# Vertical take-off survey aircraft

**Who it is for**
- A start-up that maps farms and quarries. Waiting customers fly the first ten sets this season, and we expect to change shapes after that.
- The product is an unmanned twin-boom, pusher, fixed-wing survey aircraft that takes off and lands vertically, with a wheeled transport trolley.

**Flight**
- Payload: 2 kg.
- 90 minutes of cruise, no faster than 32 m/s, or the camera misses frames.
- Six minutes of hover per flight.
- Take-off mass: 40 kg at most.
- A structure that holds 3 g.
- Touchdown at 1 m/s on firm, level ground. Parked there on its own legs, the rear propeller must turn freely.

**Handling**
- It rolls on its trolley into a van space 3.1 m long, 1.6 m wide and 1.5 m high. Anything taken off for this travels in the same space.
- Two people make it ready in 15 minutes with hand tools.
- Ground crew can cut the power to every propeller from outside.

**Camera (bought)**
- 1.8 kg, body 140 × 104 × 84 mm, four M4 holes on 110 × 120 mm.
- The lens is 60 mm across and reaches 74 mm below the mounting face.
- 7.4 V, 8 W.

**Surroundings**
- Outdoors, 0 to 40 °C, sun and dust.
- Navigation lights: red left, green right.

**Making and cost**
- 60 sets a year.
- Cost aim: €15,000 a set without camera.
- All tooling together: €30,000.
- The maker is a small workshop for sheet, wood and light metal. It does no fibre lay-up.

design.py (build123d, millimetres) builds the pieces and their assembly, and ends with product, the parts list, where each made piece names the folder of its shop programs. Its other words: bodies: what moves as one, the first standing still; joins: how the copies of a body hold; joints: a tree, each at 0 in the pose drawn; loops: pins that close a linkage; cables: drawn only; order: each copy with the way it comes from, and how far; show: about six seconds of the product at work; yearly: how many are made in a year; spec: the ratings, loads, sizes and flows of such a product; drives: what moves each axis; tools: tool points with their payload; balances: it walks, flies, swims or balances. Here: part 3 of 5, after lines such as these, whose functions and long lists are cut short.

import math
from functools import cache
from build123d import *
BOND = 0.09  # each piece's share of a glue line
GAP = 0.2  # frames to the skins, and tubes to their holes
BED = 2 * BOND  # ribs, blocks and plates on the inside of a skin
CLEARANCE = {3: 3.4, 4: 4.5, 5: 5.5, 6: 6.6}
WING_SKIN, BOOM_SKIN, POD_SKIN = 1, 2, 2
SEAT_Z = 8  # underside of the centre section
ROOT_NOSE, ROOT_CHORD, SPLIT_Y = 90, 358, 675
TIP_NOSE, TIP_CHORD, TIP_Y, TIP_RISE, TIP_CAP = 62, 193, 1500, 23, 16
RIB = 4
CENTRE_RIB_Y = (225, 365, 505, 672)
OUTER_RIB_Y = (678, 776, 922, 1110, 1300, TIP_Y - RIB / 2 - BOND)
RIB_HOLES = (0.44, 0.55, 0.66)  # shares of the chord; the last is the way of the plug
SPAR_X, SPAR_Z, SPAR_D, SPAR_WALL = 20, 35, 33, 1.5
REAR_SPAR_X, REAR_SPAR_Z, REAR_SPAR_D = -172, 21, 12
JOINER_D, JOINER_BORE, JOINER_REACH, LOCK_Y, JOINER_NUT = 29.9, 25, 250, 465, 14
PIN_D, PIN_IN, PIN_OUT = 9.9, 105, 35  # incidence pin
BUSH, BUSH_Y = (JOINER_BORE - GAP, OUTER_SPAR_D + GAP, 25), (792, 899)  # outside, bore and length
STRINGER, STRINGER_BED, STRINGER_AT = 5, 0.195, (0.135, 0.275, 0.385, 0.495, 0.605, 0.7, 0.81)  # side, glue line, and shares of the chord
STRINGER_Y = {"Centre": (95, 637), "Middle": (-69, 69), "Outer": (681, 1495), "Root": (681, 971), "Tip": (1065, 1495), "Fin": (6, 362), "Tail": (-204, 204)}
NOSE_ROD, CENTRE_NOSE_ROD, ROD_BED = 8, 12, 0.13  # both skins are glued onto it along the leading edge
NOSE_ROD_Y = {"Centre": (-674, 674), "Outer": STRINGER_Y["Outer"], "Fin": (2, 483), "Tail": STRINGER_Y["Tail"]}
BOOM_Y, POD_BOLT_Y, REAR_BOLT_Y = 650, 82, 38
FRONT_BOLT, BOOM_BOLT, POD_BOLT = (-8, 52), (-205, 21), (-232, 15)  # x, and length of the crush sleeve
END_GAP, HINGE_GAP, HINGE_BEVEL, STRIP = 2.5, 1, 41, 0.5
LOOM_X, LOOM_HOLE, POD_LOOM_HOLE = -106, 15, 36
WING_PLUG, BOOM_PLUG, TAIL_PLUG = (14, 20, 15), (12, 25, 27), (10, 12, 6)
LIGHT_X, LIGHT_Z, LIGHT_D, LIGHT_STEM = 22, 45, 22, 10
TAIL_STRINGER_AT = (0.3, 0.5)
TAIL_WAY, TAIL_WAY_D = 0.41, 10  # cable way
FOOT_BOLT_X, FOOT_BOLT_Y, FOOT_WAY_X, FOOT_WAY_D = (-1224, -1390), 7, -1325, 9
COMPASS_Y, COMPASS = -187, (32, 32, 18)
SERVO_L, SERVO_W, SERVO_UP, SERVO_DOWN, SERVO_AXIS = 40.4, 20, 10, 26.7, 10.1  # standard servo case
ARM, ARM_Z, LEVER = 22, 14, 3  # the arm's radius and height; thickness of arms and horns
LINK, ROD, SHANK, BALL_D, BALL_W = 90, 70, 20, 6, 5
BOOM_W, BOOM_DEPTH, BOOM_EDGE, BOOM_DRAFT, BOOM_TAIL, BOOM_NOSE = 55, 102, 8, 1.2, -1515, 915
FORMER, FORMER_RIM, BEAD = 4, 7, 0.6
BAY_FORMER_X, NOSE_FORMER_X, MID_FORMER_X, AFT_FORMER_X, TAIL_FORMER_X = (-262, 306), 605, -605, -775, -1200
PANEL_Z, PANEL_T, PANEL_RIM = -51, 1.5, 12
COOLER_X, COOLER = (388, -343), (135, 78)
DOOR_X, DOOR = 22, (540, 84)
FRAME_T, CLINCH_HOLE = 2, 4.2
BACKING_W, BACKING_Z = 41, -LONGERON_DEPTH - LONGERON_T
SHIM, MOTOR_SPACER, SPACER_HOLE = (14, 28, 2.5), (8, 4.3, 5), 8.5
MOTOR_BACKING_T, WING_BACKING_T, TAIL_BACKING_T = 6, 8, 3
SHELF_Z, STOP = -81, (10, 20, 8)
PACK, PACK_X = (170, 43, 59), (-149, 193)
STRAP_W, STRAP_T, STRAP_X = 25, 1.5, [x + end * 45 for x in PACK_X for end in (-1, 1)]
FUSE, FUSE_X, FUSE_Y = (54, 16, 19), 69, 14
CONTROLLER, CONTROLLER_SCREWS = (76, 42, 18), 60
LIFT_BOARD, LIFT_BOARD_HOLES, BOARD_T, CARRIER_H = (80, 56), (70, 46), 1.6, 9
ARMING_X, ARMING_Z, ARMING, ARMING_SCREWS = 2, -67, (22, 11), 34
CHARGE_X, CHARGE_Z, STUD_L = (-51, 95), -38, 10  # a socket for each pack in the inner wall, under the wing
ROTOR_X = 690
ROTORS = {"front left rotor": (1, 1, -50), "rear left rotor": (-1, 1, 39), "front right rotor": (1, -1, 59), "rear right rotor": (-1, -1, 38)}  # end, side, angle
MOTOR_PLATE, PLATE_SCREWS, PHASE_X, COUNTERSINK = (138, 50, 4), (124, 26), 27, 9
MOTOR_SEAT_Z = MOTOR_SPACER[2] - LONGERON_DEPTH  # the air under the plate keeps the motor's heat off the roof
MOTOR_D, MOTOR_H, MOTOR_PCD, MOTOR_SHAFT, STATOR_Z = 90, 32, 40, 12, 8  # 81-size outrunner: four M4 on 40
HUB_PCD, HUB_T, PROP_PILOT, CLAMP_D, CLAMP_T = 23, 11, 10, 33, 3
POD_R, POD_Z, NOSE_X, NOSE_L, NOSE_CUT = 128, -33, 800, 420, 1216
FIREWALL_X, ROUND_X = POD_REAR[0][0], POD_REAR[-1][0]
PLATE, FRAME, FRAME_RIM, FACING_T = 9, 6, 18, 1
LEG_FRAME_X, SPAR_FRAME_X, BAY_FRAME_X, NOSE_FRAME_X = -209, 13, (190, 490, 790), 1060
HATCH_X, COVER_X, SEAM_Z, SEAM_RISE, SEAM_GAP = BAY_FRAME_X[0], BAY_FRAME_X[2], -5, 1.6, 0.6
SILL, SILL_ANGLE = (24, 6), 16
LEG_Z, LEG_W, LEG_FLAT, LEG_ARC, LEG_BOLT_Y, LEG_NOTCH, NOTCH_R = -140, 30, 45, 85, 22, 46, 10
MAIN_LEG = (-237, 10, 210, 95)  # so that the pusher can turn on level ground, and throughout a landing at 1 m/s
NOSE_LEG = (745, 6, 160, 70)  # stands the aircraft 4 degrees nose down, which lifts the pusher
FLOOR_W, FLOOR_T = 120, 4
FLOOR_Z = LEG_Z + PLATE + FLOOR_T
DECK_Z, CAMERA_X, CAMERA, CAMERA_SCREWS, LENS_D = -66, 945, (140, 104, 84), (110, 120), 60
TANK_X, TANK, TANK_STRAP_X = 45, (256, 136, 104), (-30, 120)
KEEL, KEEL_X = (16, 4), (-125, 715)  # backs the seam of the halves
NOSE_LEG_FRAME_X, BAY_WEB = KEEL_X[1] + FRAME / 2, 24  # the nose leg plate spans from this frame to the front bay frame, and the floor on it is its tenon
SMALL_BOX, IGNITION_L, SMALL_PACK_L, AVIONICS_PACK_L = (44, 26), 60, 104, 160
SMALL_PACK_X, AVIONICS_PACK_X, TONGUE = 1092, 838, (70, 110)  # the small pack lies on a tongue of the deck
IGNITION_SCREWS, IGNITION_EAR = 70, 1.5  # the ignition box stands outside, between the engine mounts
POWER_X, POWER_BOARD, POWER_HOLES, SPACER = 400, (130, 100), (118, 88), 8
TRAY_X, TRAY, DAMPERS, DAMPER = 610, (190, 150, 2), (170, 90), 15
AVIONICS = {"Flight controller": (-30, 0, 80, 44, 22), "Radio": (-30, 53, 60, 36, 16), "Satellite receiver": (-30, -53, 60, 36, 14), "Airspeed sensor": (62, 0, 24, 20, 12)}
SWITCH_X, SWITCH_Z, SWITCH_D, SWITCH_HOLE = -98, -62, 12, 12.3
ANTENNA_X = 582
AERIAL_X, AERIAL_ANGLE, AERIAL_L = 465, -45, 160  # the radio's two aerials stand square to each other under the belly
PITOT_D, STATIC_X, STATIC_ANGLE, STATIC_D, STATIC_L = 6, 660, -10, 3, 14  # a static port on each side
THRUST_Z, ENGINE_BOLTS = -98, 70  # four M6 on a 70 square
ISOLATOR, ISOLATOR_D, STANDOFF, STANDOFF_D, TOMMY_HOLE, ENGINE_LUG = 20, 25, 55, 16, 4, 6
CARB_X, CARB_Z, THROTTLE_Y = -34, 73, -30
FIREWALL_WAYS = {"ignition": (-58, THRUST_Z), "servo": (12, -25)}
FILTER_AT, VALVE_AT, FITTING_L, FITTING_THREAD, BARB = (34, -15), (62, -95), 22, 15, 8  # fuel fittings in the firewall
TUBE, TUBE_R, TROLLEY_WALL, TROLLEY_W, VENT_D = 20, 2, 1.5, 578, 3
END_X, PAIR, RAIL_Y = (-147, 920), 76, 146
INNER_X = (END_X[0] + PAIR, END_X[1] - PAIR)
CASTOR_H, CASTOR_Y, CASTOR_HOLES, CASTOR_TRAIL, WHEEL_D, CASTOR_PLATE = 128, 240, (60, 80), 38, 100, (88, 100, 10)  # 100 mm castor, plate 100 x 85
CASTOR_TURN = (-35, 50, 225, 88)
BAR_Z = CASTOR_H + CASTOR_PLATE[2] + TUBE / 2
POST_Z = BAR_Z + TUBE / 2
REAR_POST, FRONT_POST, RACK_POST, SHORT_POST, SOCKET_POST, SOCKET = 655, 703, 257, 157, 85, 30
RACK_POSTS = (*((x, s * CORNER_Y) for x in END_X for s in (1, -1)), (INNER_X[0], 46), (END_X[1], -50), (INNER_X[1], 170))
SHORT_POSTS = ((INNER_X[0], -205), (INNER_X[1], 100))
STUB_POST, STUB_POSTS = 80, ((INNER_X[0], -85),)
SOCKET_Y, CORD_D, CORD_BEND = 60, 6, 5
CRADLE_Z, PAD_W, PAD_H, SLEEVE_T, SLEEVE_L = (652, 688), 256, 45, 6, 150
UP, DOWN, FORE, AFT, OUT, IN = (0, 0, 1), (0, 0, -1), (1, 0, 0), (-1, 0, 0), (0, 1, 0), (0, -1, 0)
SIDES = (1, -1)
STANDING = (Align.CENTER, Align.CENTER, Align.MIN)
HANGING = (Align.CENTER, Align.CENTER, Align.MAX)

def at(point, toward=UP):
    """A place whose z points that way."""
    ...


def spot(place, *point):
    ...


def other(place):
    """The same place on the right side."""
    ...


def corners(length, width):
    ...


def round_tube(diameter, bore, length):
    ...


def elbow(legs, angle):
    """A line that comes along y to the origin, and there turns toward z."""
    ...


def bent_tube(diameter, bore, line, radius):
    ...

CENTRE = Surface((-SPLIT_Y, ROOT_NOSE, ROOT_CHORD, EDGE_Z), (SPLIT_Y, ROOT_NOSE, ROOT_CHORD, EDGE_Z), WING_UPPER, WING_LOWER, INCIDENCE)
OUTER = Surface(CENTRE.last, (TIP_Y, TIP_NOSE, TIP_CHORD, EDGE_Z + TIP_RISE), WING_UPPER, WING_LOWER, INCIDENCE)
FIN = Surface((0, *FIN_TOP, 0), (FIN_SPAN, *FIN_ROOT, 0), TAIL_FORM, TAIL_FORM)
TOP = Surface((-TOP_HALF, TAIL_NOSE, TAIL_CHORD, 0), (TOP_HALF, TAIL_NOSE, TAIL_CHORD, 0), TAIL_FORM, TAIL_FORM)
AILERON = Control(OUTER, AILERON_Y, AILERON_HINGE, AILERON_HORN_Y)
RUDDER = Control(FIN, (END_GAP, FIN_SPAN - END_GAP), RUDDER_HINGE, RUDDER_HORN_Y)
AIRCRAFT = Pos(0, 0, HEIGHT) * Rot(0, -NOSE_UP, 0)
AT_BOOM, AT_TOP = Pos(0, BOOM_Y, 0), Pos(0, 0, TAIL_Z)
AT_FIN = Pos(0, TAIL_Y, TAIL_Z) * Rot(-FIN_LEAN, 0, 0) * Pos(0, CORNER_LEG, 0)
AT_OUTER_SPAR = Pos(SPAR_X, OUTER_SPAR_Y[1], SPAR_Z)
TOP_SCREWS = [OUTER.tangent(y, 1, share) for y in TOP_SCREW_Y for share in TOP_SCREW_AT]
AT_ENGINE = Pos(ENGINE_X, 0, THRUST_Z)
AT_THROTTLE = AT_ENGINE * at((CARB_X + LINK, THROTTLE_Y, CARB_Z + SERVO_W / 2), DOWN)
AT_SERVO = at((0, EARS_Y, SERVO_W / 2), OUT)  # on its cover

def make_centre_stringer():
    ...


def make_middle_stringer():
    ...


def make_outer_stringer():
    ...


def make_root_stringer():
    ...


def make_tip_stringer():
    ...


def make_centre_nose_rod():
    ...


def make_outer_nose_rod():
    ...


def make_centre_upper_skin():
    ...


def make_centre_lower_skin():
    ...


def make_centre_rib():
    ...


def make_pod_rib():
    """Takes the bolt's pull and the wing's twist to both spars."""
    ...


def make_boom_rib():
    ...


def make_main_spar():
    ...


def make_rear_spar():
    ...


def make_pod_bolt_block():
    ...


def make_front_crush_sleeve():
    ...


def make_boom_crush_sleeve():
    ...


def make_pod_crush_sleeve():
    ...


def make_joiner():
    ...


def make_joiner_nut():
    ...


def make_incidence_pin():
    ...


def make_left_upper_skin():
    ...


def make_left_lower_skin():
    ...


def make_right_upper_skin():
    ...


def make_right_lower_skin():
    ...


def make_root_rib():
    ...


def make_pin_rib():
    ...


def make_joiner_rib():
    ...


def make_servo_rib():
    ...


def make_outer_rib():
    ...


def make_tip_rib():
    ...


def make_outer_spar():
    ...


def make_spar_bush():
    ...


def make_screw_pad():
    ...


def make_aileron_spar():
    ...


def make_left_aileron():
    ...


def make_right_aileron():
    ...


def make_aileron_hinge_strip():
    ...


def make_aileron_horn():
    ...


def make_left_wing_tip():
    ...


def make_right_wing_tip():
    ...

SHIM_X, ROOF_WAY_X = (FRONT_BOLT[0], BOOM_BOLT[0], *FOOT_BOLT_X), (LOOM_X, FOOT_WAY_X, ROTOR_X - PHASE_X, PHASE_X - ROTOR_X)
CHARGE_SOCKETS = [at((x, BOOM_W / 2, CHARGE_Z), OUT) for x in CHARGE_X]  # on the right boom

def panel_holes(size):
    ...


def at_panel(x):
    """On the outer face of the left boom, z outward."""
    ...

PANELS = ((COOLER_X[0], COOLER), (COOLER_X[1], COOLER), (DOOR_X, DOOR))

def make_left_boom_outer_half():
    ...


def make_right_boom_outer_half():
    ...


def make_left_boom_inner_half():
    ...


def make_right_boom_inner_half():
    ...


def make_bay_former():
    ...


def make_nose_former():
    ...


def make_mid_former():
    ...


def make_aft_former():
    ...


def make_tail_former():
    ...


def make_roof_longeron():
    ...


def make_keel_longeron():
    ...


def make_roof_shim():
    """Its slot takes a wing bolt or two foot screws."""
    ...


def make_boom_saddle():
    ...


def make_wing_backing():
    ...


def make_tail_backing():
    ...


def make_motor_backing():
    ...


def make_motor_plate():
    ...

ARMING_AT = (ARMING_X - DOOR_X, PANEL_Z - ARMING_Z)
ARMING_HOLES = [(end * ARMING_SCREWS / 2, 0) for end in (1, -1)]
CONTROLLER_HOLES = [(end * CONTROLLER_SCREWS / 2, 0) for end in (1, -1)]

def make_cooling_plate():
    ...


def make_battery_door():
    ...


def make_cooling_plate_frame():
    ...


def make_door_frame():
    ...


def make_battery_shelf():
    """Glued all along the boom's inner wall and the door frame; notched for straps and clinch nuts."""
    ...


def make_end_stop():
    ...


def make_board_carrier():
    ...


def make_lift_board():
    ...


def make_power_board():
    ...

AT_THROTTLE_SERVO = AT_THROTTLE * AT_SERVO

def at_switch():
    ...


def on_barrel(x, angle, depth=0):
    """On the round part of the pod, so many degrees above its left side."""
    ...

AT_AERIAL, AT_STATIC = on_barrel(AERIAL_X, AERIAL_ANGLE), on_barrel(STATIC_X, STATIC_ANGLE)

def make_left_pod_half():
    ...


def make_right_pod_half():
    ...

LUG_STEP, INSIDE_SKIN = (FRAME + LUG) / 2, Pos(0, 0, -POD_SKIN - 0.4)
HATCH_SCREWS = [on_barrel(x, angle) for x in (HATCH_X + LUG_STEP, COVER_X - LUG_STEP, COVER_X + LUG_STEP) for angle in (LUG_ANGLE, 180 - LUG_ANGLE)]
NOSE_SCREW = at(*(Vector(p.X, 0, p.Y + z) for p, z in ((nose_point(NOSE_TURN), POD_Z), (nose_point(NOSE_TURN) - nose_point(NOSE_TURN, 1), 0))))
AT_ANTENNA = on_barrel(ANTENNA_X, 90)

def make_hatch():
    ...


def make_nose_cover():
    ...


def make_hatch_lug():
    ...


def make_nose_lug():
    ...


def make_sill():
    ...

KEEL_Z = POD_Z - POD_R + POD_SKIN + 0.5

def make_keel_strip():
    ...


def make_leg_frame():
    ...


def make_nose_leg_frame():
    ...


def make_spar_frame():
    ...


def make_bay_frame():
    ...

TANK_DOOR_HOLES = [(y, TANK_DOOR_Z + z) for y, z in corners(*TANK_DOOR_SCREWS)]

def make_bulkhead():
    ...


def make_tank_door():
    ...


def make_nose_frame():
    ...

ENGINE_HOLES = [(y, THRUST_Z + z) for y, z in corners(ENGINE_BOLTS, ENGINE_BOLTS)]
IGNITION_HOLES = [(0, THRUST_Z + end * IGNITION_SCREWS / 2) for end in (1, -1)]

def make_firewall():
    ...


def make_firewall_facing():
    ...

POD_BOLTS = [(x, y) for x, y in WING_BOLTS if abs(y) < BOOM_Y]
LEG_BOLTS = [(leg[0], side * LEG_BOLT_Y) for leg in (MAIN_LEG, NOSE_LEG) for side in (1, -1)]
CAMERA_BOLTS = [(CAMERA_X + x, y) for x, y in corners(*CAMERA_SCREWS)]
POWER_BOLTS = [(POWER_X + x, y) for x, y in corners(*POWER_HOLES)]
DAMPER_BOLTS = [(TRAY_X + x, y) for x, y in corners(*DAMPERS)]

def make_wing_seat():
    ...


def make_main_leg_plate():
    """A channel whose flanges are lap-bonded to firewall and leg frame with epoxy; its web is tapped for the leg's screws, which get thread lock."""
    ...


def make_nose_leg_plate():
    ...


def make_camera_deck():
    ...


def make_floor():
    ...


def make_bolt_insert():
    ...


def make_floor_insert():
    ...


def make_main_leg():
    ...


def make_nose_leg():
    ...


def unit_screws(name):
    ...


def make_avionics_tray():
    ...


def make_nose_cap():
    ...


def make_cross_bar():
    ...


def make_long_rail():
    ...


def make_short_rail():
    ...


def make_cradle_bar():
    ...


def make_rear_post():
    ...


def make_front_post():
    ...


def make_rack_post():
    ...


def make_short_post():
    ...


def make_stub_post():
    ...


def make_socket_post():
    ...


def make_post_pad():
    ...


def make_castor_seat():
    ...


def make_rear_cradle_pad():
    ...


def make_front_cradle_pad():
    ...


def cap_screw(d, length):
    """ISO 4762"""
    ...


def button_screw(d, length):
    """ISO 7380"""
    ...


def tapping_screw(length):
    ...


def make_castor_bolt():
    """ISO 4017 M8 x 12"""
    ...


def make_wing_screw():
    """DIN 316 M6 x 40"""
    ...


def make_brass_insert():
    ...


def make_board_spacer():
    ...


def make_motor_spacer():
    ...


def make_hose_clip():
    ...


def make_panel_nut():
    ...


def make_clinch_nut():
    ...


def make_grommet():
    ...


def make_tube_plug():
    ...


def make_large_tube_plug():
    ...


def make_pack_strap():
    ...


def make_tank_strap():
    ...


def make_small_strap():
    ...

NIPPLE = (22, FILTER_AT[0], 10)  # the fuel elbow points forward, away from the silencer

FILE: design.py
def make_carburettor():
    with BuildPart() as carb:
        Box(36, 36, 40)
        chamfer(carb.edges().filter_by(Axis.Z), 4)
        Cylinder(15, 46, rotation=(0, 90, 0))  # pump and diaphragm covers
        with Locations((0, 0, 20)):
            Cone(12, 16, 16, align=STANDING)
        with Locations(at((8, 18, 10), OUT)):
            Cylinder(3, FILTER_AT[0] - 15, align=STANDING)
        with Locations(at(NIPPLE, FORE)):
            Cylinder(2, NIPPLE[0] - 8, align=HANGING)
        Hole(9)
        with Locations(Plane.XZ):
            Hole(2.55)
    return carb.part


def make_throttle_lever():
    """With its spindle; drawn like a servo's output."""
    with BuildPart() as lever:
        with BuildSketch(Plane.XY.offset(ARM_Z)):
            with Locations((ARM / 2, 0)):
                SlotCenterToCenter(ARM, 8)
            with Locations((ARM, 0)):
                Circle(3 / 2, mode=Mode.SUBTRACT)
        extrude(amount=LEVER)
        with Locations((0, 0, ARM_Z)):
            Cylinder(2.5, 44, align=HANGING)
            Cylinder(4, 6.4, align=HANGING)
    return lever.part


@cache
def make_plug_cap():
    with BuildPart() as cap:
        Cylinder(8.5, 28, align=STANDING)
        fillet(cap.edges().sort_by(Axis.Z)[-1], 3)
        with Locations(at((0, 0, 18), FORE)):
            Cylinder(5, 20, align=STANDING)
    return cap.part


@cache
def make_isolator():
    with BuildPart() as mount:
        Cylinder(ISOLATOR_D / 2, ISOLATOR, align=STANDING)
        with Locations((0, 0, ISOLATOR / 2)):
            Cylinder(6 / 2, ISOLATOR + 36)
    return mount.part


@cache
def make_damper():
    with BuildPart() as mount:
        Cylinder(DAMPER / 2, DAMPER, align=STANDING)
        Cylinder(4 / 2, 6, align=HANGING)
        with Locations((0, 0, DAMPER)):
            Hole(4 / 2, 5)
    return mount.part


def case(size, edge=3, screws=(), sockets=()):
    """A unit's housing, with M3 holes from below and sockets at the given places."""
    with BuildPart() as unit:
        Box(*size, align=STANDING)
        chamfer(unit.edges().filter_by(Axis.X), edge)
        for hole in screws:
            with Locations(hole):
                Hole(3 / 2, 6)
        for place in sockets:
            with Locations(place):
                Box(10, 5, 1, mode=Mode.SUBTRACT)
    return unit.part


@cache
def make_lift_pack():
    return case(PACK)


def make_small_pack():
    return case((SMALL_PACK_L, *SMALL_BOX))


def make_avionics_pack():
    return case((AVIONICS_PACK_L, *SMALL_BOX))


@cache
def make_lift_fuse():
    return case(FUSE, 1.5)


def make_ignition_box():
    with BuildPart() as unit:
        Box(SMALL_BOX[0], IGNITION_L, SMALL_BOX[1], align=STANDING)
        fillet(unit.edges().filter_by(Axis.Z), 6)
        with BuildSketch():
            RectangleRounded(16, IGNITION_SCREWS + 10, 4)
            with Locations((0, IGNITION_SCREWS / 2), (0, -IGNITION_SCREWS / 2)):
                Circle(CLEARANCE[3] / 2, mode=Mode.SUBTRACT)
        extrude(amount=IGNITION_EAR)
    return unit.part


@cache
def make_speed_controller():
    return case(CONTROLLER, 2, CONTROLLER_HOLES)


UNIT_SOCKETS = {"Flight controller": (FORE, AFT, OUT, IN), "Radio": (FORE, AFT, IN), "Satellite receiver": (FORE, OUT), "Airspeed sensor": (AFT,)}
PITOT_NIPPLE, STATIC_TEE = (20, 0, 7), (7, 10, 17)  # the mouths of the airspeed sensor's ports


def unit_socket(name, edge):
    """On a unit's top, where fingers reach the plug through the hatch."""
    *_, length, width, height = AVIONICS[name]
    return Pos(edge[0] * (length / 2 - 6), edge[1] * (width / 2 - 6), height) * Rot(0, 0, 90 * edge[0])


def avionics_unit(name):
    x, y, *size = AVIONICS[name]
    return case(size, 1.5, [(a - x, b - y) for a, b in unit_screws(name)], [unit_socket(name, edge) for edge in UNIT_SOCKETS[name]])


def make_airspeed_sensor():
    x, half, z = STATIC_TEE
    with BuildPart() as sensor:
        add(avionics_unit("Airspeed sensor"))
        with Locations(at(PITOT_NIPPLE, FORE)):
            Cylinder(STATIC_D / 2, BARB + 1, align=HANGING)
        with Locations((x, 0, z + STATIC_D)):
            Cylinder(STATIC_D, BARB + 1, align=HANGING)
        with Locations(at((x, 0, z), OUT)):
            Cylinder(STATIC_D / 2, 2 * half)
    return sensor.part


@cache
def make_static_port():
    with BuildPart() as port:
        Cone(6, 4, 0.6, align=STANDING)
        Cylinder(STATIC_D / 2, STATIC_L, align=HANGING)
        Hole(0.6)
    return port.part


TANK_PORTS, STOPPER = {"feed": (8, 68), "vent": (-8, 68), "fill": (0, 57)}, 10


def make_fuel_tank():
    ports = [at((-TANK[0] / 2, *port), AFT) for port in TANK_PORTS.values()]
    y, z = TANK_PORTS["vent"]
    standpipe, line = Pos(20 - TANK[0] / 2, y, z) * Rot(0, 0, -90), elbow((19, TANK[2] - 5 - z), 90)
    with BuildPart() as tank:
        Box(*TANK, align=STANDING)
        fillet(tank.edges(), 14)
        with Locations(at((-TANK[0] / 2, 0, 66), AFT)):
            Cylinder(18, STOPPER, align=STANDING)
        with BuildPart(mode=Mode.SUBTRACT) as room:
            with Locations((0, 0, TANK[2] / 2)):
                Box(*(size - 4 for size in TANK))
            fillet(room.edges(), 12)
        add(standpipe * bent_tube(4, 3, line, 10))  # the vent opens in the air under the tank's roof
        with Locations(*ports):
            Cylinder(2, STOPPER + BARB, align=STANDING)
        with Locations(*(port * Pos(0, 0, -3) for port in ports)):
            Cylinder(1.5, STOPPER + BARB + 3, align=STANDING, mode=Mode.SUBTRACT)
    return tank.part


def bulkhead_fitting(barb):
    """A body on an M12 x 1 stem, with a hose barb inside the firewall, and outside it a barb or the mouth for a filling probe."""
    with BuildPart() as body:
        Cylinder(7.5, FITTING_L, align=STANDING)
        chamfer(body.edges().sort_by(Axis.Z)[-1], 2)
        with BuildSketch():
            RegularPolygon(8, 6, major_radius=False)
        extrude(amount=5)
        Cylinder(SWITCH_D / 2, FITTING_THREAD, align=HANGING)
        Cylinder(2, FITTING_THREAD + BARB, align=HANGING)
        with Locations((0, 0, FITTING_L)):
            Cylinder(2, BARB, align=STANDING) if barb else Hole(3, BARB)
        Hole(1.25)
    return body.part


def make_fuel_filter():
    return bulkhead_fitting(True)


def make_filler_coupling():
    return bulkhead_fitting(False)


def make_camera():
    with BuildPart() as camera:
        Box(*CAMERA, align=STANDING)
        fillet(camera.edges().filter_by(Axis.Z), 10)
        chamfer(camera.faces().sort_by(Axis.Z)[-1].edges(), 5)
        with BuildSketch():
            RectangleRounded(CAMERA_SCREWS[0] + 14, CAMERA_SCREWS[1] + 14, 7)
            with Locations(*corners(*CAMERA_SCREWS)):
                Circle(CLEARANCE[4] / 2, mode=Mode.SUBTRACT)
        extrude(amount=4)
        Cylinder(LENS_D / 2, 74, align=HANGING)
        with Locations((0, 0, -74)):
            Hole(LENS_D / 2 - 4, 4)
    return camera.part


PITOT = (-24, 28)


def make_pitot_tube():
    return round_tube(PITOT_D, 2, PITOT[1] - PITOT[0])


@cache
def make_switch():
    with BuildPart() as button:
        Cylinder(9, 6, align=STANDING)
        fillet(button.edges().sort_by(Axis.Z)[-1], 2.5)
        Cylinder(SWITCH_D / 2, 28, align=HANGING)
    return button.part


def make_antenna():
    with BuildPart() as puck:
        Cylinder(18, 14, align=STANDING)
        fillet(puck.edges().sort_by(Axis.Z)[-1], 9)
        Cylinder(SWITCH_D / 2, STUD_L, align=HANGING)
    return puck.part


@cache
def make_radio_aerial():
    with BuildPart() as whip:
        Cone(4.5, 3, AERIAL_L, align=STANDING)
        fillet(whip.edges().sort_by(Axis.Z)[-1], 2)
        Cone(9, 6, 16, align=STANDING)
        Cylinder(SWITCH_D / 2, STUD_L, align=HANGING)
    return whip.part


@cache
def make_charge_socket():
    with BuildPart() as socket:
        Cylinder(8, 7, align=STANDING)  # with its cap on
        chamfer(socket.edges().sort_by(Axis.Z)[-1], 1)
        Cylinder(SWITCH_D / 2, STUD_L, align=HANGING)
    return socket.part


def make_compass():
    with BuildPart() as block:
        Box(*COMPASS, align=STANDING)
        fillet(block.edges().filter_by(Axis.Z), 3)
        chamfer(block.faces().sort_by(Axis.Z)[-1].edges(), 1)
    return block.part


@cache
def make_light():
    with BuildPart() as lamp:
        Cylinder(LIGHT_D / 2, 16, align=STANDING)
        fillet(lamp.edges().sort_by(Axis.Z)[-1], LIGHT_D / 2 - 1)
        Cylinder(LIGHT_STEM / 2, TIP_CAP - 1, align=HANGING)
    return lamp.part


@cache
def keyed_socket(size):
    radius = size[0] / 2
    with BuildPart() as socket:
        Cylinder(radius, size[1], align=HANGING)
        Hole(radius - 1, 8)
        with Locations((radius - 1.5, 0, 0)):
            Box(2, 1.5, 8, align=HANGING)  # key
    return socket.part


@cache
def keyed_plug(size):
    radius = size[0] / 2
    with BuildPart() as plug:
        Cylinder(radius - 1.5, 8, align=HANGING)
        with Locations((radius - 1.5, 0, 0)):
            Box(3, 2.5, 8, align=HANGING, mode=Mode.SUBTRACT)
        Cylinder(radius, size[2], align=STANDING)
    return plug.part


@cache
def make_arming_socket():
    with BuildPart() as socket:
        Box(ARMING_SCREWS + 8, ARMING[1] + 4, 6, align=HANGING)
        Box(ARMING[0] + 4, ARMING[1] + 4, 18, align=HANGING)
        Box(*ARMING, 10, align=HANGING, mode=Mode.SUBTRACT)
        with Locations(*ARMING_HOLES):
            Hole(3 / 2)
    return socket.part


@cache
def make_arming_link():
    with BuildPart() as link:
        Box(*ARMING, 20)
        with Locations((0, 0, 7)):
            Box(ARMING[0] + 4, ARMING[1] + 3, 10, align=STANDING)
        chamfer(link.faces().sort_by(Axis.Z)[-1].edges(), 2)
    return link.part


@cache
def make_castor_plate():
    with BuildPart() as plate:
        with BuildSketch():
            RectangleRounded(85, 100, 7.5)
            with Locations(*corners(*CASTOR_HOLES)):
                Circle(4.5, mode=Mode.SUBTRACT)
        extrude(amount=-3)
        Cylinder(29, 7.8, align=HANGING)  # upper race
        Cylinder(6, 16, align=HANGING)  # king pin
        with Locations((0, 0, -15.7)):
            Cylinder(9, 3, align=HANGING)
    return plate.part


AT_AXLE = at((-CASTOR_TRAIL, 0, WHEEL_D / 2 - CASTOR_H), OUT)


@cache
def make_castor_fork():
    with BuildPart() as fork:
        with BuildSketch(Plane.XZ):
            Polygon((32, -13), (-32, -13), (-34, -22), (-63, -23), (-51, -80), (-42, -91), (-30, -88), (32, -23), align=None)
        extrude(amount=24.5, both=True)
        with Locations((0, 0, -15.5)):
            Box(200, 44, 100, align=HANGING, mode=Mode.SUBTRACT)
        with Locations((0, 0, -8)):
            Cylinder(32, 7.5, align=HANGING)  # lower race
        Hole(6.1, 20)
        with BuildSketch(Plane.XZ):  # brake pedal
            Polygon((-54, -23), (-76, -24), (-111, -32), (-111, -35), (-76, -27), (-54, -27), align=None)
        extrude(amount=22.5, both=True)
        with Locations(AT_AXLE):
            Cylinder(5, 49)
        for side in (1, -1):
            with BuildSketch(Plane(AT_AXLE).offset(side * 24.5)):
                RegularPolygon(8, 6, major_radius=False)
            extrude(amount=side * 6.5)
    return fork.part


@cache
def make_castor_wheel():
    with BuildPart() as wheel:
        Cylinder(WHEEL_D / 2, 32)
        fillet(wheel.edges().filter_by(GeomType.CIRCLE), 5)
        with Locations((0, 0, 16), (0, 0, -16)):
            Cylinder(34, 18, mode=Mode.SUBTRACT)
        Cylinder(11, 43.6)
        Hole(5.1)
    return wheel.part


def hook(centre, toward, across):
    """Round three sides of a trolley tube, ending toward the cord's run."""
    reach = TUBE / 2 + CORD_D / 2
    return [Vector(centre) + (Vector(toward) * u + Vector(across) * v) * reach for u, v in ((0.6, -1), (-1, -1), (-1, 1), (1.5, 1))]


def cord(start, over, end):
    """An elastic tie-down from one hook over points of the aircraft to another."""
    points = [*start, *(spot(AIRCRAFT, *p) for p in over), *end[::-1]]
    with BuildPart() as piece:
        with BuildLine() as path:
            last = points[0]
            for a, b, c in zip(points, points[1:], points[2:]):
                into, away = (b - a).normalized(), (c - b).normalized()
                Line(last, b - into * CORD_BEND)
                last = TangentArc(b - into * CORD_BEND, b + away * CORD_BEND, tangent=into) @ 1
            Line(last, points[-1])
        with BuildSketch(Plane(points[0], z_dir=points[1] - points[0])):
            Circle(CORD_D / 2)
        sweep(path=path.wire())
    return piece.part


def post_hook(end, side, toward, across, lower=0):
    """Round a tall post, caught under the cradle bar."""
    return hook((END_X[end], side * RAIL_Y, CRADLE_Z[end] - (TUBE + CORD_D) / 2 - lower), toward, across)

def over_wing(side, edge, rise=0):
    """From y = edge at the trailing edge to the nose on the other side; one cord rises over the other."""
    wing = []
    for share in (0.97, 0.69, 0.55, 0.43, 0.32, 0.22, 0.13, 0.06, 0.015):
        normal = (CENTRE.on_skin(0, 1, share - 0.005) - CENTRE.on_skin(0, 1, share + 0.005)).cross(Vector(OUT)).normalized()
        wing.append(CENTRE.on_skin(edge * share - side * 140 * (1 - share), 1, share) + normal * (CORD_D / 2 + GAP))
    wing[1:3] = wing[1] + Vector(0, 0, rise), wing[2] + Vector(0, 0, rise / 3)
    return wing + [(ROOT_NOSE + 4, -side * 138, 22)]


def make_left_wing_cord():
    return cord(post_hook(0, 1, AFT, OUT), [(ROOT_NOSE - ROOT_CHORD - 7, 116, 13), *over_wing(1, 108)], hook((INNER_X[0], -RAIL_Y - 18, BAR_Z), UP, FORE))


def make_right_wing_cord():
    rear = [(FIREWALL_X + 2, -92, -125), (FIREWALL_X - 2, -90, -30), (FIREWALL_X - 4, -78, 12)]
    return cord(hook((END_X[0], 18 - RAIL_Y, BAR_Z), UP, AFT), [*rear, *over_wing(-1, -20, CORD_D + 0.3), (ROOT_NOSE - 1, 139, 11)], post_hook(0, 1, FORE, OUT, CORD_D + 0.3))


def make_nose_cord():
    turns = [spot(on_barrel(ANTENNA_X - 45 - (angle - 90) * 3.1, angle), 0, 0, 3.8) for angle in range(195, -16, -15)]
    return cord(post_hook(0, -1, FORE, OUT), turns, post_hook(1, 1, AFT, IN))


# ================================================================ places
def left(*places):
    return [AIRCRAFT * place for place in places]


def right(*places):
    return [AIRCRAFT * other(place) for place in places]


def both(*places):
    return left(*places) + right(*places)


def turned_over(place, thickness):
    """A flat piece on the left, and with its other face up on the right."""
    return left(place) + each(right(place), at((0, 0, thickness), DOWN))


def turned_round(place):
    """A bent or mitred tube on the left, and half a turn about its z on the right."""
    return left(place) + each(right(place), Rot(0, 0, 180))


def each(places, *offsets):
    return [place * offset for place in places for offset in offsets]


def spread(points, z=0, toward=UP):
    return [at((x, y, z), toward) for x, y in points]


def under_skin(surface, kind, lower, upper, frame=Location(), hands=SIDES):
    """Hand, face and place of each stringer at those shares of the chord."""
    y = sum(STRINGER_Y[kind]) / 2
    row = [(face, frame * surface.stringer_seat(y, face, share)) for face, shares in ((-1, lower), (1, upper)) for share in shares]
    return [(hand, face, AIRCRAFT * (place if hand > 0 else other(place))) for hand in hands for face, place in row]


def rod_place(surface, kind, diameter=NOSE_ROD):
    start, end = (surface.in_nose(y, diameter) for y in NOSE_ROD_Y[kind])
    return at((start + end) / 2, end - start)


def hinge_spar_place(control):
    plane = control.spar_plane()
    return Location(Plane(plane.origin + plane.z_dir * RIB / 2, plane.x_dir, UP))


def strip_place(control):
    return control.surface.hinge(sum(control.ends) / 2, control.share) * Pos(0, 0, 0.05)


def horn_place(control):
    return control.hinge * Pos(0, control.ball.Y - (BALL_W + LEVER) / 2, 0)


def linkage(servo, far=None):
    """Places of the two balls and of the rod's two ends; z is the balls' axis."""
    near = servo * at((0, 0, SERVO_W / 2 - ARM), OUT)
    return [near, far or near * Pos(-LINK, 0, 0)], [near * Rot(0, 0, 180), near * Pos(-LINK, 0, 0)]


ACROSS = Rot(0, 0, 90)
PARTED = STRINGER_AT[2:5]  # the servo's bay parts these stringers of an outer wing's lower skin
STRINGERS = {kind: under_skin(surface, kind, *rest) for surface, kind, *rest in (
    (CENTRE, "Centre", STRINGER_AT, STRINGER_AT), (CENTRE, "Middle", (), STRINGER_AT, Location(), (1,)),
    (OUTER, "Outer", [share for share in STRINGER_AT[:-1] if share not in PARTED], STRINGER_AT[:-1]), (OUTER, "Root", PARTED, ()), (OUTER, "Tip", PARTED, ()),
    (FIN, "Fin", TAIL_STRINGER_AT, TAIL_STRINGER_AT, AT_FIN), (TOP, "Tail", TAIL_STRINGER_AT, TAIL_STRINGER_AT, AT_TOP, (1,)))}
SERVO_BAYS = (AILERON.servo, AT_FIN * RUDDER.servo)
LINKAGES = [linkage(SERVO_BAYS[0], AILERON.hinge * at(AILERON.ball, OUT)), linkage(SERVO_BAYS[1], AT_FIN * RUDDER.hinge * at(RUDDER.ball, OUT)), linkage(AT_THROTTLE)]
# Servos, in this order: left aileron, left ruddervator, right aileron, right ruddervator, throttle.
SERVOS = both(*each(SERVO_BAYS, AT_SERVO)) + left(AT_THROTTLE_SERVO)
OUTPUTS = both(*each(SERVO_BAYS, AT_SERVO * ACROSS)) + left(AT_THROTTLE_SERVO * ACROSS)
BALLS, ROD_ENDS = (both(*LINKAGES[0][k], *LINKAGES[1][k]) + left(*LINKAGES[2][k]) for k in (0, 1))
AT_LEVER = AIRCRAFT * Pos(-LINK, 0, 0) * AT_THROTTLE_SERVO * ACROSS
HINGES = both(AILERON.hinge * Pos(0, 0, STRIP / 2), AT_FIN * RUDDER.hinge * Pos(0, 0, STRIP / 2))

MOTOR_SEATS = both(AT_BOOM * Pos(ROTOR_X, 0, MOTOR_SEAT_Z) * Rot(0, 0, 180), AT_BOOM * Pos(-ROTOR_X, 0, MOTOR_SEAT_Z))
MOTORS = each(MOTOR_SEATS, Pos(0, 0, MOTOR_PLATE[2]))
BELLS = left(*(Pos(end * ROTOR_X, side * BOOM_Y, MOTOR_SEAT_Z + MOTOR_PLATE[2]) * Rot(0, 0, angle) for end, side, angle in ROTORS.values()))
HUBS = each(BELLS, Pos(0, 0, MOTOR_H + HUB_T / 2))
COOLERS, AT_DOOR = [AT_BOOM * at_panel(x) for x in COOLER_X], AT_BOOM * at_panel(DOOR_X)
BEHIND_SKIN = Pos(0, 0, -BOOM_SKIN - BED - FRAME_T)
INWARD = at((0, 0, 0), DOWN)
PANEL_SCREWS = both(*(AT_BOOM * at_panel(x) * hole for x, size in PANELS for hole in spread(panel_holes(size))))
AT_ARMING = AT_DOOR * BEHIND_SKIN * Pos(*ARMING_AT)
AT_CARRIER = AT_DOOR * Pos(ARMING_AT[0], 0, BOOM_SKIN + BED - BOOM_W)
LIFT_BOARDS = both(AT_CARRIER * Pos(0, 0, CARRIER_H))
CHARGERS = both(*(AT_BOOM * other(socket) for socket in CHARGE_SOCKETS))
AT_POWER_BOARD = Pos(POWER_X, 0, FLOOR_Z + SPACER)
AT_TRAY = Pos(TRAY_X, 0, FLOOR_Z + DAMPER)
AT_PLUG = at(CENTRE.middle(SPLIT_Y, RIB_HOLES[-1]), OUT)
AT_BOOM_PLUG, AT_TAIL_PLUG = at((LOOM_X, BOOM_Y, SEAT_Z), DOWN), Pos(FOOT_WAY_X, BOOM_Y, 0)
AT_LIGHT = at((LIGHT_X, TIP_Y + TIP_CAP, LIGHT_Z), OUT)
AT_NOSE = at((NOSE_CUT + BOND, 0, POD_Z), FORE)
AT_COMPASS = AT_TOP * TOP.hinge(COMPASS_Y, TAIL_WAY)
MOUNTS, WAYS, FITTINGS = ([at((FIREWALL_X - FACING_T, y, z), AFT) for y, z in holes] for holes in (ENGINE_HOLES, FIREWALL_WAYS.values(), (FILTER_AT, VALVE_AT)))
AT_IGNITION = at((FIREWALL_X - FACING_T, 0, THRUST_Z), AFT)
# The mouths of the hose barbs, with z toward the hose.
BARBS = {**{name: at((TANK_X - TANK[0] / 2 - STOPPER - BARB, y, FLOOR_Z + z), AFT) for name, (y, z) in TANK_PORTS.items()},
         **{name: fitting * Pos(0, 0, -FITTING_THREAD - BARB) * INWARD for name, fitting in zip(("filter in", "filler"), FITTINGS)},
         "filter out": FITTINGS[0] * Pos(0, 0, FITTING_L + BARB), "carburettor": AT_ENGINE * Pos(CARB_X, 0, CARB_Z) * at(NIPPLE, FORE)}
# Nuts, in this order: switches, aerials, charging sockets, fuel fittings, antenna.
PANEL_NUTS = each([*each(both(at_switch()) + both(AT_AERIAL), INSIDE_SKIN), *each(CHARGERS, Pos(0, 0, -BOOM_SKIN - BED)),
                   *left(*each(FITTINGS, Pos(0, 0, -FACING_T - PLATE)), AT_ANTENNA * INSIDE_SKIN)], INWARD)
STOPS = both(*(Pos(x + end * ((PACK[0] + STOP[0]) / 2 + 0.5), BOOM_Y + STOP[1] / 2, SHELF_Z) for x in PACK_X for end in (-1, 1)))
STOPS += left(*(Pos(TANK_X + end * (TANK[0] + STOP[0]) / 2, 0, FLOOR_Z) for end in (-1, 1)))
TALL_POSTS = [[(x, side * RAIL_Y) for side in SIDES] for x in END_X]
POST_TOPS = [Pos(x, y, POST_Z + post) for points, post in zip((*TALL_POSTS, RACK_POSTS, SHORT_POSTS, STUB_POSTS), (REAR_POST, FRONT_POST, RACK_POST, SHORT_POST, STUB_POST)) for x, y in points]
BAR_ENDS = [at((x, side * TROLLEY_W / 2, BAR_Z), (0, side, 0)) for side in SIDES for x in (*END_X, *INNER_X)]
CASTORS = [Pos((END_X[end] + INNER_X[end]) / 2, side * CASTOR_Y, CASTOR_H) for end in (0, 1) for side in (1, -1)]
FORKS = [place * Rot(0, 0, turn) for place, turn in zip(CASTORS, CASTOR_TURN)]

if __name__ == "__main__":
    assembly = Compound(children=[
        *[at((x, -TROLLEY_W / 2, BAR_Z), OUT) * make_cross_bar() for x in (*END_X, *INNER_X)],  # Cross bar
        *[at((INNER_X[0] + TUBE / 2, side * RAIL_Y, BAR_Z), FORE) * make_long_rail() for side in SIDES],  # Long rail
        *[at((x + TUBE / 2, side * RAIL_Y, BAR_Z), FORE) * make_short_rail() for x in (END_X[0], INNER_X[1]) for side in SIDES],  # Short rail
        *[place * make_castor_seat() for place in CASTORS],  # Castor seat
        *[place * make_rear_post() for place in spread(TALL_POSTS[0], POST_Z)],  # Rear post
        *[place * make_front_post() for place in spread(TALL_POSTS[1], POST_Z)],  # Front post
        *[place * make_rack_post() for place in spread(RACK_POSTS, POST_Z)],  # Rack post
        *[place * make_short_post() for place in spread(SHORT_POSTS, POST_Z)],  # Short post
        *[place * make_stub_post() for place in spread(STUB_POSTS, POST_Z)],  # Stub post
        *[Pos(x, SOCKET_Y, POST_Z) * make_socket_post() for x in END_X],  # Socket post
        *[Pos(x, RAIL_Y - TUBE / 2, z) * Rot(90, 0, 0) * make_cradle_bar() for x, z in zip(END_X, CRADLE_Z)],  # Cradle bar
        Pos(END_X[0], 0, CRADLE_Z[0] + TUBE / 2) * make_rear_cradle_pad(),  # Rear cradle pad-1
        Pos(END_X[1], 0, CRADLE_Z[1] + TUBE / 2) * make_front_cradle_pad(),  # Front cradle pad-1
        *[place * Pos(0, 0, -SLEEVE_L) * make_post_pad() for place in POST_TOPS[:4]],  # Post pad
        *[place * make_tube_plug() for place in POST_TOPS + BAR_ENDS],  # Tube plug
        *[Pos(x, SOCKET_Y, POST_Z + SOCKET_POST) * make_large_tube_plug() for x in END_X],  # Large tube plug
        *[place * make_castor_plate() for place in CASTORS],  # Castor plate
        *[place * make_castor_fork() for place in FORKS],  # Castor fork
        *[place * AT_AXLE * make_castor_wheel() for place in FORKS],  # Castor wheel
        *[place * make_castor_bolt() for place in each(CASTORS, *spread(corners(*CASTOR_HOLES), -3, DOWN))],  # Castor bolt
        Location() * make_left_wing_cord(),  # Left wing cord-1
        Location() * make_right_wing_cord(),  # Right wing cord-1
        Location() * make_nose_cord(),  # Nose cord-1

        AIRCRAFT * make_left_pod_half(),  # Left pod half-1
        AIRCRAFT * make_right_pod_half(),  # Right pod half-1
        AIRCRAFT * make_hatch(),  # Hatch-1
        AIRCRAFT * make_nose_cover(),  # Nose cover-1
        AIRCRAFT * AT_NOSE * make_nose_cap(),  # Nose cap-1
        AIRCRAFT * AT_NOSE * Pos(0, 0, PITOT[0]) * make_pitot_tube(),  # Pitot tube-1
        AIRCRAFT * Pos(FIREWALL_X, 0, 0) * make_firewall(),  # Firewall-1
        AIRCRAFT * Pos(FIREWALL_X - FACING_T, 0, 0) * make_firewall_facing(),  # Firewall facing-1
        AIRCRAFT * Pos(LEG_FRAME_X, 0, 0) * make_leg_frame(),  # Leg frame-1
        AIRCRAFT * Pos(NOSE_LEG_FRAME_X, 0, 0) * make_nose_leg_frame(),  # Nose leg frame-1
        AIRCRAFT * Pos(SPAR_FRAME_X, 0, 0) * make_spar_frame(),  # Spar frame-1
        AIRCRAFT * Pos(HATCH_X, 0, 0) * make_bulkhead(),  # Bulkhead-1
        AIRCRAFT * Pos(HATCH_X + FRAME / 2, 0, 0) * make_tank_door(),  # Tank door-1
        *[AIRCRAFT * at((HATCH_X + FRAME / 2 + FACING_T, y, z), FORE) * tapping_screw(9.5) for y, z in TANK_DOOR_HOLES],  # Tank door screw
        *[AIRCRAFT * Pos(x, 0, 0) * make_bay_frame() for x in BAY_FRAME_X[1:]],  # Bay frame
        AIRCRAFT * Pos(sum(KEEL_X) / 2, 0, KEEL_Z) * make_keel_strip(),  # Keel strip-1
        AIRCRAFT * Pos(NOSE_FRAME_X, 0, 0) * make_nose_frame(),  # Nose frame-1
        AIRCRAFT * Pos(0, 0, SEAT_Z - PLATE) * make_wing_seat(),  # Wing seat-1
        AIRCRAFT * Pos(0, 0, LEG_Z) * make_main_leg_plate(),  # Main leg plate-1
        AIRCRAFT * Pos(0, 0, LEG_Z) * make_nose_leg_plate(),  # Nose leg plate-1
        AIRCRAFT * Pos(0, 0, FLOOR_Z) * make_floor(),  # Floor-1
        AIRCRAFT * Pos(0, 0, DECK_Z - FLOOR_T) * make_camera_deck(),  # Camera deck-1
        *[place * make_sill() for place in both(*(on_barrel((a + b) / 2, SILL_ANGLE, POD_SKIN + 0.7) for a, b in zip(BAY_FRAME_X, BAY_FRAME_X[1:])))],  # Sill
        *[place * INSIDE_SKIN * make_hatch_lug() for place in left(*HATCH_SCREWS)],  # Hatch lug
        AIRCRAFT * NOSE_SCREW * INSIDE_SKIN * make_nose_lug(),  # Nose lug-1
        *[place * INSIDE_SKIN * make_brass_insert() for place in left(*HATCH_SCREWS, NOSE_SCREW)],  # Brass insert
        *[place * button_screw(4, 8) for place in left(*HATCH_SCREWS, NOSE_SCREW)],  # Hatch screw
        *[place * make_bolt_insert() for place in left(*spread(POD_BOLTS, SEAT_Z - PLATE), *spread(LEG_BOLTS[2:], LEG_Z + PLATE, DOWN), *each(MOUNTS, Pos(0, 0, -FACING_T - PLATE)))],  # Bolt insert
        *[place * make_floor_insert() for place in left(*spread(POWER_BOLTS + DAMPER_BOLTS, FLOOR_Z - FLOOR_T), *spread(CAMERA_BOLTS, DECK_Z - FLOOR_T))],  # Floor insert
        AIRCRAFT * Pos(MAIN_LEG[0], 0, LEG_Z) * make_main_leg(),  # Main leg-1
        AIRCRAFT * Pos(NOSE_LEG[0], 0, LEG_Z) * make_nose_leg(),  # Nose leg-1
        *[place * button_screw(6, 20) for place in left(*spread(LEG_BOLTS[:2], LEG_Z - MAIN_LEG[1], DOWN))],  # Main leg screw
        *[place * button_screw(6, 16) for place in left(*spread(LEG_BOLTS[2:], LEG_Z - NOSE_LEG[1], DOWN))],  # Leg screw
        AIRCRAFT * Pos(TANK_X, 0, FLOOR_Z) * make_fuel_tank(),  # Fuel tank-1
        *[AIRCRAFT * Pos(x, 0, FLOOR_Z - FLOOR_T) * make_tank_strap() for x in TANK_STRAP_X],  # Tank strap
        AIRCRAFT * FITTINGS[0] * make_fuel_filter(),  # Fuel filter-1
        AIRCRAFT * FITTINGS[1] * make_filler_coupling(),  # Filler coupling-1
        *[place * make_grommet() for place in left(*WAYS)],  # Grommet
        *[place * Pos(0, 0, -BARB / 2) * make_hose_clip() for place in left(*BARBS.values())],  # Hose clip
        AIRCRAFT * AT_IGNITION * make_ignition_box(),  # Ignition box-1
        *[AIRCRAFT * at((FIREWALL_X - FACING_T - IGNITION_EAR, y, z), AFT) * tapping_screw(9.5) for y, z in IGNITION_HOLES],  # Ignition box screw
        AIRCRAFT * Pos(SMALL_PACK_X, 0, DECK_Z) * ACROSS * make_small_pack(),  # Small pack-1
        AIRCRAFT * Pos(AVIONICS_PACK_X, 0, DECK_Z) * ACROSS * make_avionics_pack(),  # Avionics pack-1
        *[AIRCRAFT * Pos(x, 0, DECK_Z - FLOOR_T) * ACROSS * make_small_strap() for x in (SMALL_PACK_X, AVIONICS_PACK_X)],  # Small strap
        AIRCRAFT * at_switch() * make_switch(),  # Master switch-1
        AIRCRAFT * other(at_switch()) * make_switch(),  # Ignition switch-1
        AIRCRAFT * AT_ANTENNA * make_antenna(),  # Antenna-1
        *[place * make_radio_aerial() for place in both(AT_AERIAL)],  # Radio aerial
        *[place * make_static_port() for place in both(AT_STATIC)],  # Static port
        *[place * make_panel_nut() for place in PANEL_NUTS],  # Panel nut
        *[place * make_board_spacer() for place in left(*spread(POWER_BOLTS, FLOOR_Z))],  # Board spacer
        AIRCRAFT * AT_POWER_BOARD * make_power_board(),  # Power board-1
        *[place * cap_screw(4, 16) for place in left(*spread(POWER_BOLTS, FLOOR_Z + SPACER + BOARD_T))],  # Power board screw
        *[place * make_damper() for place in left(*spread(DAMPER_BOLTS, FLOOR_Z))],  # Damper
        AIRCRAFT * AT_TRAY * make_avionics_tray(),  # Avionics tray-1
        *[place * button_screw(4, 6) for place in left(*spread(DAMPER_BOLTS, FLOOR_Z + DAMPER + TRAY[2]))],  # Tray screw
        AIRCRAFT * AT_TRAY * Pos(*AVIONICS["Flight controller"][:2], TRAY[2]) * avionics_unit("Flight controller"),  # Flight controller-1
        AIRCRAFT * AT_TRAY * Pos(*AVIONICS["Radio"][:2], TRAY[2]) * avionics_unit("Radio"),  # Radio-1
        AIRCRAFT * AT_TRAY * Pos(*AVIONICS["Satellite receiver"][:2], TRAY[2]) * avionics_unit("Satellite receiver"),  # Satellite receiver-1
        AIRCRAFT * AT_TRAY * Pos(*AVIONICS["Airspeed sensor"][:2], TRAY[2]) * make_airspeed_sensor(),  # Airspeed sensor-1
        *[AIRCRAFT * AT_TRAY * place * button_screw(3, 6) for name in AVIONICS for place in spread(unit_screws(name), 0, DOWN)],  # Avionics screw
        AIRCRAFT * Pos(CAMERA_X, 0, DECK_Z) * make_camera(),  # Camera-1
        *[place * cap_screw(4, 10) for place in left(*spread(CAMERA_BOLTS, DECK_Z + 4))],  # Camera screw

        AIRCRAFT * make_centre_upper_skin(),  # Centre upper skin-1
        AIRCRAFT * make_centre_lower_skin(),  # Centre lower skin-1
        *[place * make_centre_rib() for place in both(*(Pos(0, y, 0) for y in CENTRE_RIB_Y))],  # Centre rib
        *[place * make_centre_stringer() for *_, place in STRINGERS["Centre"]],  # Centre stringer
        *[place * make_middle_stringer() for *_, place in STRINGERS["Middle"]],  # Middle stringer
        AIRCRAFT * rod_place(CENTRE, "Centre", CENTRE_NOSE_ROD) * make_centre_nose_rod(),  # Centre nose rod-1
        AIRCRAFT * Pos(SPAR_X, 0, SPAR_Z) * make_main_spar(),  # Main spar-1
        AIRCRAFT * at((REAR_SPAR_X, 0.5 - SPLIT_Y, REAR_SPAR_Z), OUT) * make_rear_spar(),  # Rear spar-1
        *[place * make_pod_rib() for place in both(Pos(0, POD_BOLT_Y, 0))],  # Pod rib
        *[place * make_boom_rib() for place in both(AT_BOOM)],  # Boom rib
        AIRCRAFT * Pos(POD_BOLT[0], 0, SEAT_Z + WING_SKIN + BED) * make_pod_bolt_block(),  # Pod bolt block-1
        *[place * make_front_crush_sleeve() for place in both(*(Pos(FRONT_BOLT[0], y, SEAT_Z) for y in (POD_BOLT_Y, BOOM_Y)))],  # Front crush sleeve
        *[place * make_boom_crush_sleeve() for place in both(Pos(BOOM_BOLT[0], BOOM_Y, SEAT_Z))],  # Boom crush sleeve
        *[place * make_pod_crush_sleeve() for place in both(Pos(POD_BOLT[0], REAR_BOLT_Y, SEAT_Z))],  # Pod crush sleeve
        *[place * cap_screw(6, 60) for place in both(Pos(FRONT_BOLT[0], POD_BOLT_Y, SEAT_Z + FRONT_BOLT[1]))],  # Front wing bolt
        *[place * cap_screw(6, 75) for place in both(Pos(FRONT_BOLT[0], BOOM_Y, SEAT_Z + FRONT_BOLT[1]))],  # Boom bolt
        *[place * make_wing_screw() for place in both(Pos(BOOM_BOLT[0], BOOM_Y, SEAT_Z + BOOM_BOLT[1]))],  # Wing screw
        *[place * cap_screw(6, 25) for place in both(Pos(POD_BOLT[0], REAR_BOLT_Y, SEAT_Z + POD_BOLT[1]))],  # Rear wing bolt
        *[place * keyed_socket(WING_PLUG) for place in both(AT_PLUG * Pos(0, 0, -GAP))],  # Wing socket
        *[place * keyed_socket(BOOM_PLUG) for place in both(AT_BOOM_PLUG * Pos(0, 0, -GAP))],  # Boom socket
        *[place * cap_screw(5, 12) for place in both(Pos(SPAR_X, LOCK_Y, SPAR_Z + SPAR_D / 2))],  # Joiner screw

        AIRCRAFT * make_left_upper_skin(),  # Left upper skin-1
        AIRCRAFT * make_left_lower_skin(),  # Left lower skin-1
        AIRCRAFT * make_right_upper_skin(),  # Right upper skin-1
        AIRCRAFT * make_right_lower_skin(),  # Right lower skin-1
        *[place * make_root_rib() for place in both(Pos(0, OUTER_RIB_Y[0], 0))],  # Root rib
        *[place * make_pin_rib() for place in both(Pos(0, OUTER_RIB_Y[1], 0))],  # Pin rib
        *[place * make_joiner_rib() for place in both(Pos(0, OUTER_RIB_Y[2], 0))],  # Joiner rib
        *[place * make_servo_rib() for place in both(Pos(0, OUTER_RIB_Y[3], 0))],  # Servo rib
        *[place * make_outer_rib() for place in both(Pos(0, OUTER_RIB_Y[4], 0))],  # Outer rib
        *[place * make_tip_rib() for place in both(Pos(0, OUTER_RIB_Y[5], 0))],  # Tip rib
        *[place * make_outer_stringer() for *_, place in STRINGERS["Outer"]],  # Outer stringer
        *[place * make_root_stringer() for *_, place in STRINGERS["Root"]],  # Root stringer
        *[place * make_tip_stringer() for *_, place in STRINGERS["Tip"]],  # Tip stringer
        *[place * make_outer_nose_rod() for place in both(rod_place(OUTER, "Outer"))],  # Outer nose rod
        *[place * Pos(0, 0, -WING_SKIN - 0.15) * make_screw_pad() for place in both(*TOP_SCREWS)],  # Screw pad
        *[place * tapping_screw(9.5) for place in both(*TOP_SCREWS)],  # Skin screw
        *[place * make_outer_spar() for place in turned_round(AT_OUTER_SPAR)],  # Outer spar
        *[place * make_spar_bush() for place in both(*(at((SPAR_X, y, SPAR_Z), IN) for y in BUSH_Y))],  # Spar bush
        *[AIRCRAFT * Pos(SPAR_X, side * SPLIT_Y, SPAR_Z) * Rot(0, 0, 90 - side * 90) * make_joiner() for side in SIDES],  # Joiner
        *[AIRCRAFT * Pos(SPAR_X, side * LOCK_Y, SPAR_Z) * Rot(0, 0, 90 - side * 90) * make_joiner_nut() for side in SIDES],  # Joiner nut
        *[place * make_incidence_pin() for place in both(at((REAR_SPAR_X, SPLIT_Y - PIN_OUT, REAR_SPAR_Z), OUT))],  # Incidence pin
        *[place * keyed_plug(WING_PLUG) for place in both(at(OUTER.middle(OUTER_RIB_Y[0], RIB_HOLES[-1]), OUT) * Pos(0, 0, SPLIT_Y - OUTER_RIB_Y[0]))],  # Wing plug
        *[place * make_aileron_spar() for place in both(hinge_spar_place(AILERON))],  # Aileron spar
        AIRCRAFT * AILERON.hinge * make_left_aileron(),  # Left aileron-1
        AIRCRAFT * other(AILERON.hinge) * make_right_aileron(),  # Right aileron-1
        *[place * make_aileron_hinge_strip() for place in both(strip_place(AILERON))],  # Aileron hinge strip
        *[place * make_aileron_horn() for place in both(horn_place(AILERON))],  # Aileron horn
        AIRCRAFT * Pos(0, TIP_Y, 0) * make_left_wing_tip(),  # Left wing tip-1
        AIRCRAFT * Pos(0, -TIP_Y, 0) * make_right_wing_tip(),  # Right wing tip-1
        AIRCRAFT * AT_LIGHT * make_light(),  # Left light-1
        AIRCRAFT * other(AT_LIGHT) * make_light(),  # Right light-1

        AIRCRAFT * AT_BOOM * make_left_boom_outer_half(),  # Left boom outer half-1
        AIRCRAFT * AT_BOOM * make_left_boom_inner_half(),  # Left boom inner half-1
        AIRCRAFT * other(AT_BOOM) * make_right_boom_outer_half(),  # Right boom outer half-1
        AIRCRAFT * other(AT_BOOM) * make_right_boom_inner_half(),  # Right boom inner half-1
        *[place * make_bay_former() for place in both(*(Pos(x, BOOM_Y, 0) for x in BAY_FORMER_X))],  # Bay former
        *[place * make_nose_former() for place in both(Pos(NOSE_FORMER_X, BOOM_Y, 0))],  # Nose former
        *[place * make_mid_former() for place in both(Pos(MID_FORMER_X, BOOM_Y, 0))],  # Mid former
        *[place * make_aft_former() for place in both(Pos(AFT_FORMER_X, BOOM_Y, 0))],  # Aft former
        *[place * make_tail_former() for place in both(Pos(TAIL_FORMER_X, BOOM_Y, 0))],  # Tail former
        *[place * make_roof_longeron() for place in both(Pos(0, BOOM_Y, BACKING_Z))],  # Roof longeron
        *[place * make_keel_longeron() for place in both(AT_BOOM)],  # Keel longeron
        *[place * make_roof_shim() for place in both(*(Pos(x, BOOM_Y, 0) for x in SHIM_X))],  # Roof shim
        *[place * make_boom_saddle() for place in both(AT_BOOM)],  # Boom saddle
        *[place * make_wing_backing() for place in both(Pos(0, BOOM_Y, BACKING_Z - WING_BACKING_T))],  # Wing backing
        *[place * make_tail_backing() for place in both(Pos(0, BOOM_Y, BACKING_Z - TAIL_BACKING_T))],  # Tail backing
        *[place * keyed_plug(BOOM_PLUG) for place in both(AT_BOOM_PLUG)],  # Boom plug
        *[place * keyed_socket(TAIL_PLUG) for place in both(AT_TAIL_PLUG * Pos(0, 0, -GAP))],  # Tail socket
        *[place * make_motor_backing() for place in each(MOTOR_SEATS, Pos(0, 0, BACKING_Z - MOTOR_BACKING_T - MOTOR_SEAT_Z))],  # Motor backing
        *[place * make_battery_shelf() for place in turned_over(Pos(0, BOOM_Y, SHELF_Z), -FORMER)],  # Battery shelf
        *[place * make_end_stop() for place in STOPS],  # End stop
        *[place * make_lift_fuse() for place in both(Pos(FUSE_X, BOOM_Y + FUSE_Y, SHELF_Z))],  # Lift fuse
        *[place * make_lift_pack() for place in both(*(Pos(x, BOOM_Y, SHELF_Z) for x in PACK_X))],  # Lift pack
        *[place * make_pack_strap() for place in both(*(Pos(x, BOOM_Y, SHELF_Z - FORMER) for x in STRAP_X))],  # Pack strap
        *[place * make_charge_socket() for place in CHARGERS],  # Charge socket

        *[place * make_board_carrier() for place in both(AT_CARRIER)],  # Board carrier
        *[place * make_lift_board() for place in LIFT_BOARDS],  # Lift board
        *[place * tapping_screw(9.5) for place in each(LIFT_BOARDS, *spread(corners(*LIFT_BOARD_HOLES), BOARD_T))],  # Lift board screw
        *[place * BEHIND_SKIN * make_cooling_plate_frame() for place in both(*COOLERS)],  # Cooling plate frame
        *[place * make_door_frame() for place in turned_over(AT_DOOR * BEHIND_SKIN, FRAME_T)],  # Door frame
        *[place * BEHIND_SKIN * INWARD * make_clinch_nut() for place in PANEL_SCREWS],  # Clinch nut
        *[place * make_cooling_plate() for place in both(*COOLERS)],  # Cooling plate
        *[place * make_battery_door() for place in turned_over(AT_DOOR, PANEL_T)],  # Battery door
        *[place * Pos(0, 0, PANEL_T) * button_screw(3, 8) for place in PANEL_SCREWS],  # Panel screw
        *[place * INWARD * make_speed_controller() for place in both(*COOLERS)],  # Speed controller
        *[place * make_arming_socket() for place in both(AT_ARMING)],  # Arming socket
        *[place * make_arming_link() for place in both(AT_ARMING)],  # Arming link
        *[place * button_screw(3, 8) for place in both(*each([AT_ARMING], *spread(ARMING_HOLES, FRAME_T)))],  # Arming screw
        *[place * button_screw(3, 6) for place in both(*each(COOLERS, *spread(CONTROLLER_HOLES, PANEL_T)))],  # Black screw

        *[place * make_motor_plate() for place in MOTOR_SEATS],  # Motor plate
        *[place * make_motor_spacer() for place in each(MOTOR_SEATS, *spread(corners(*PLATE_SCREWS), -MOTOR_SPACER[2]))],  # Motor spacer
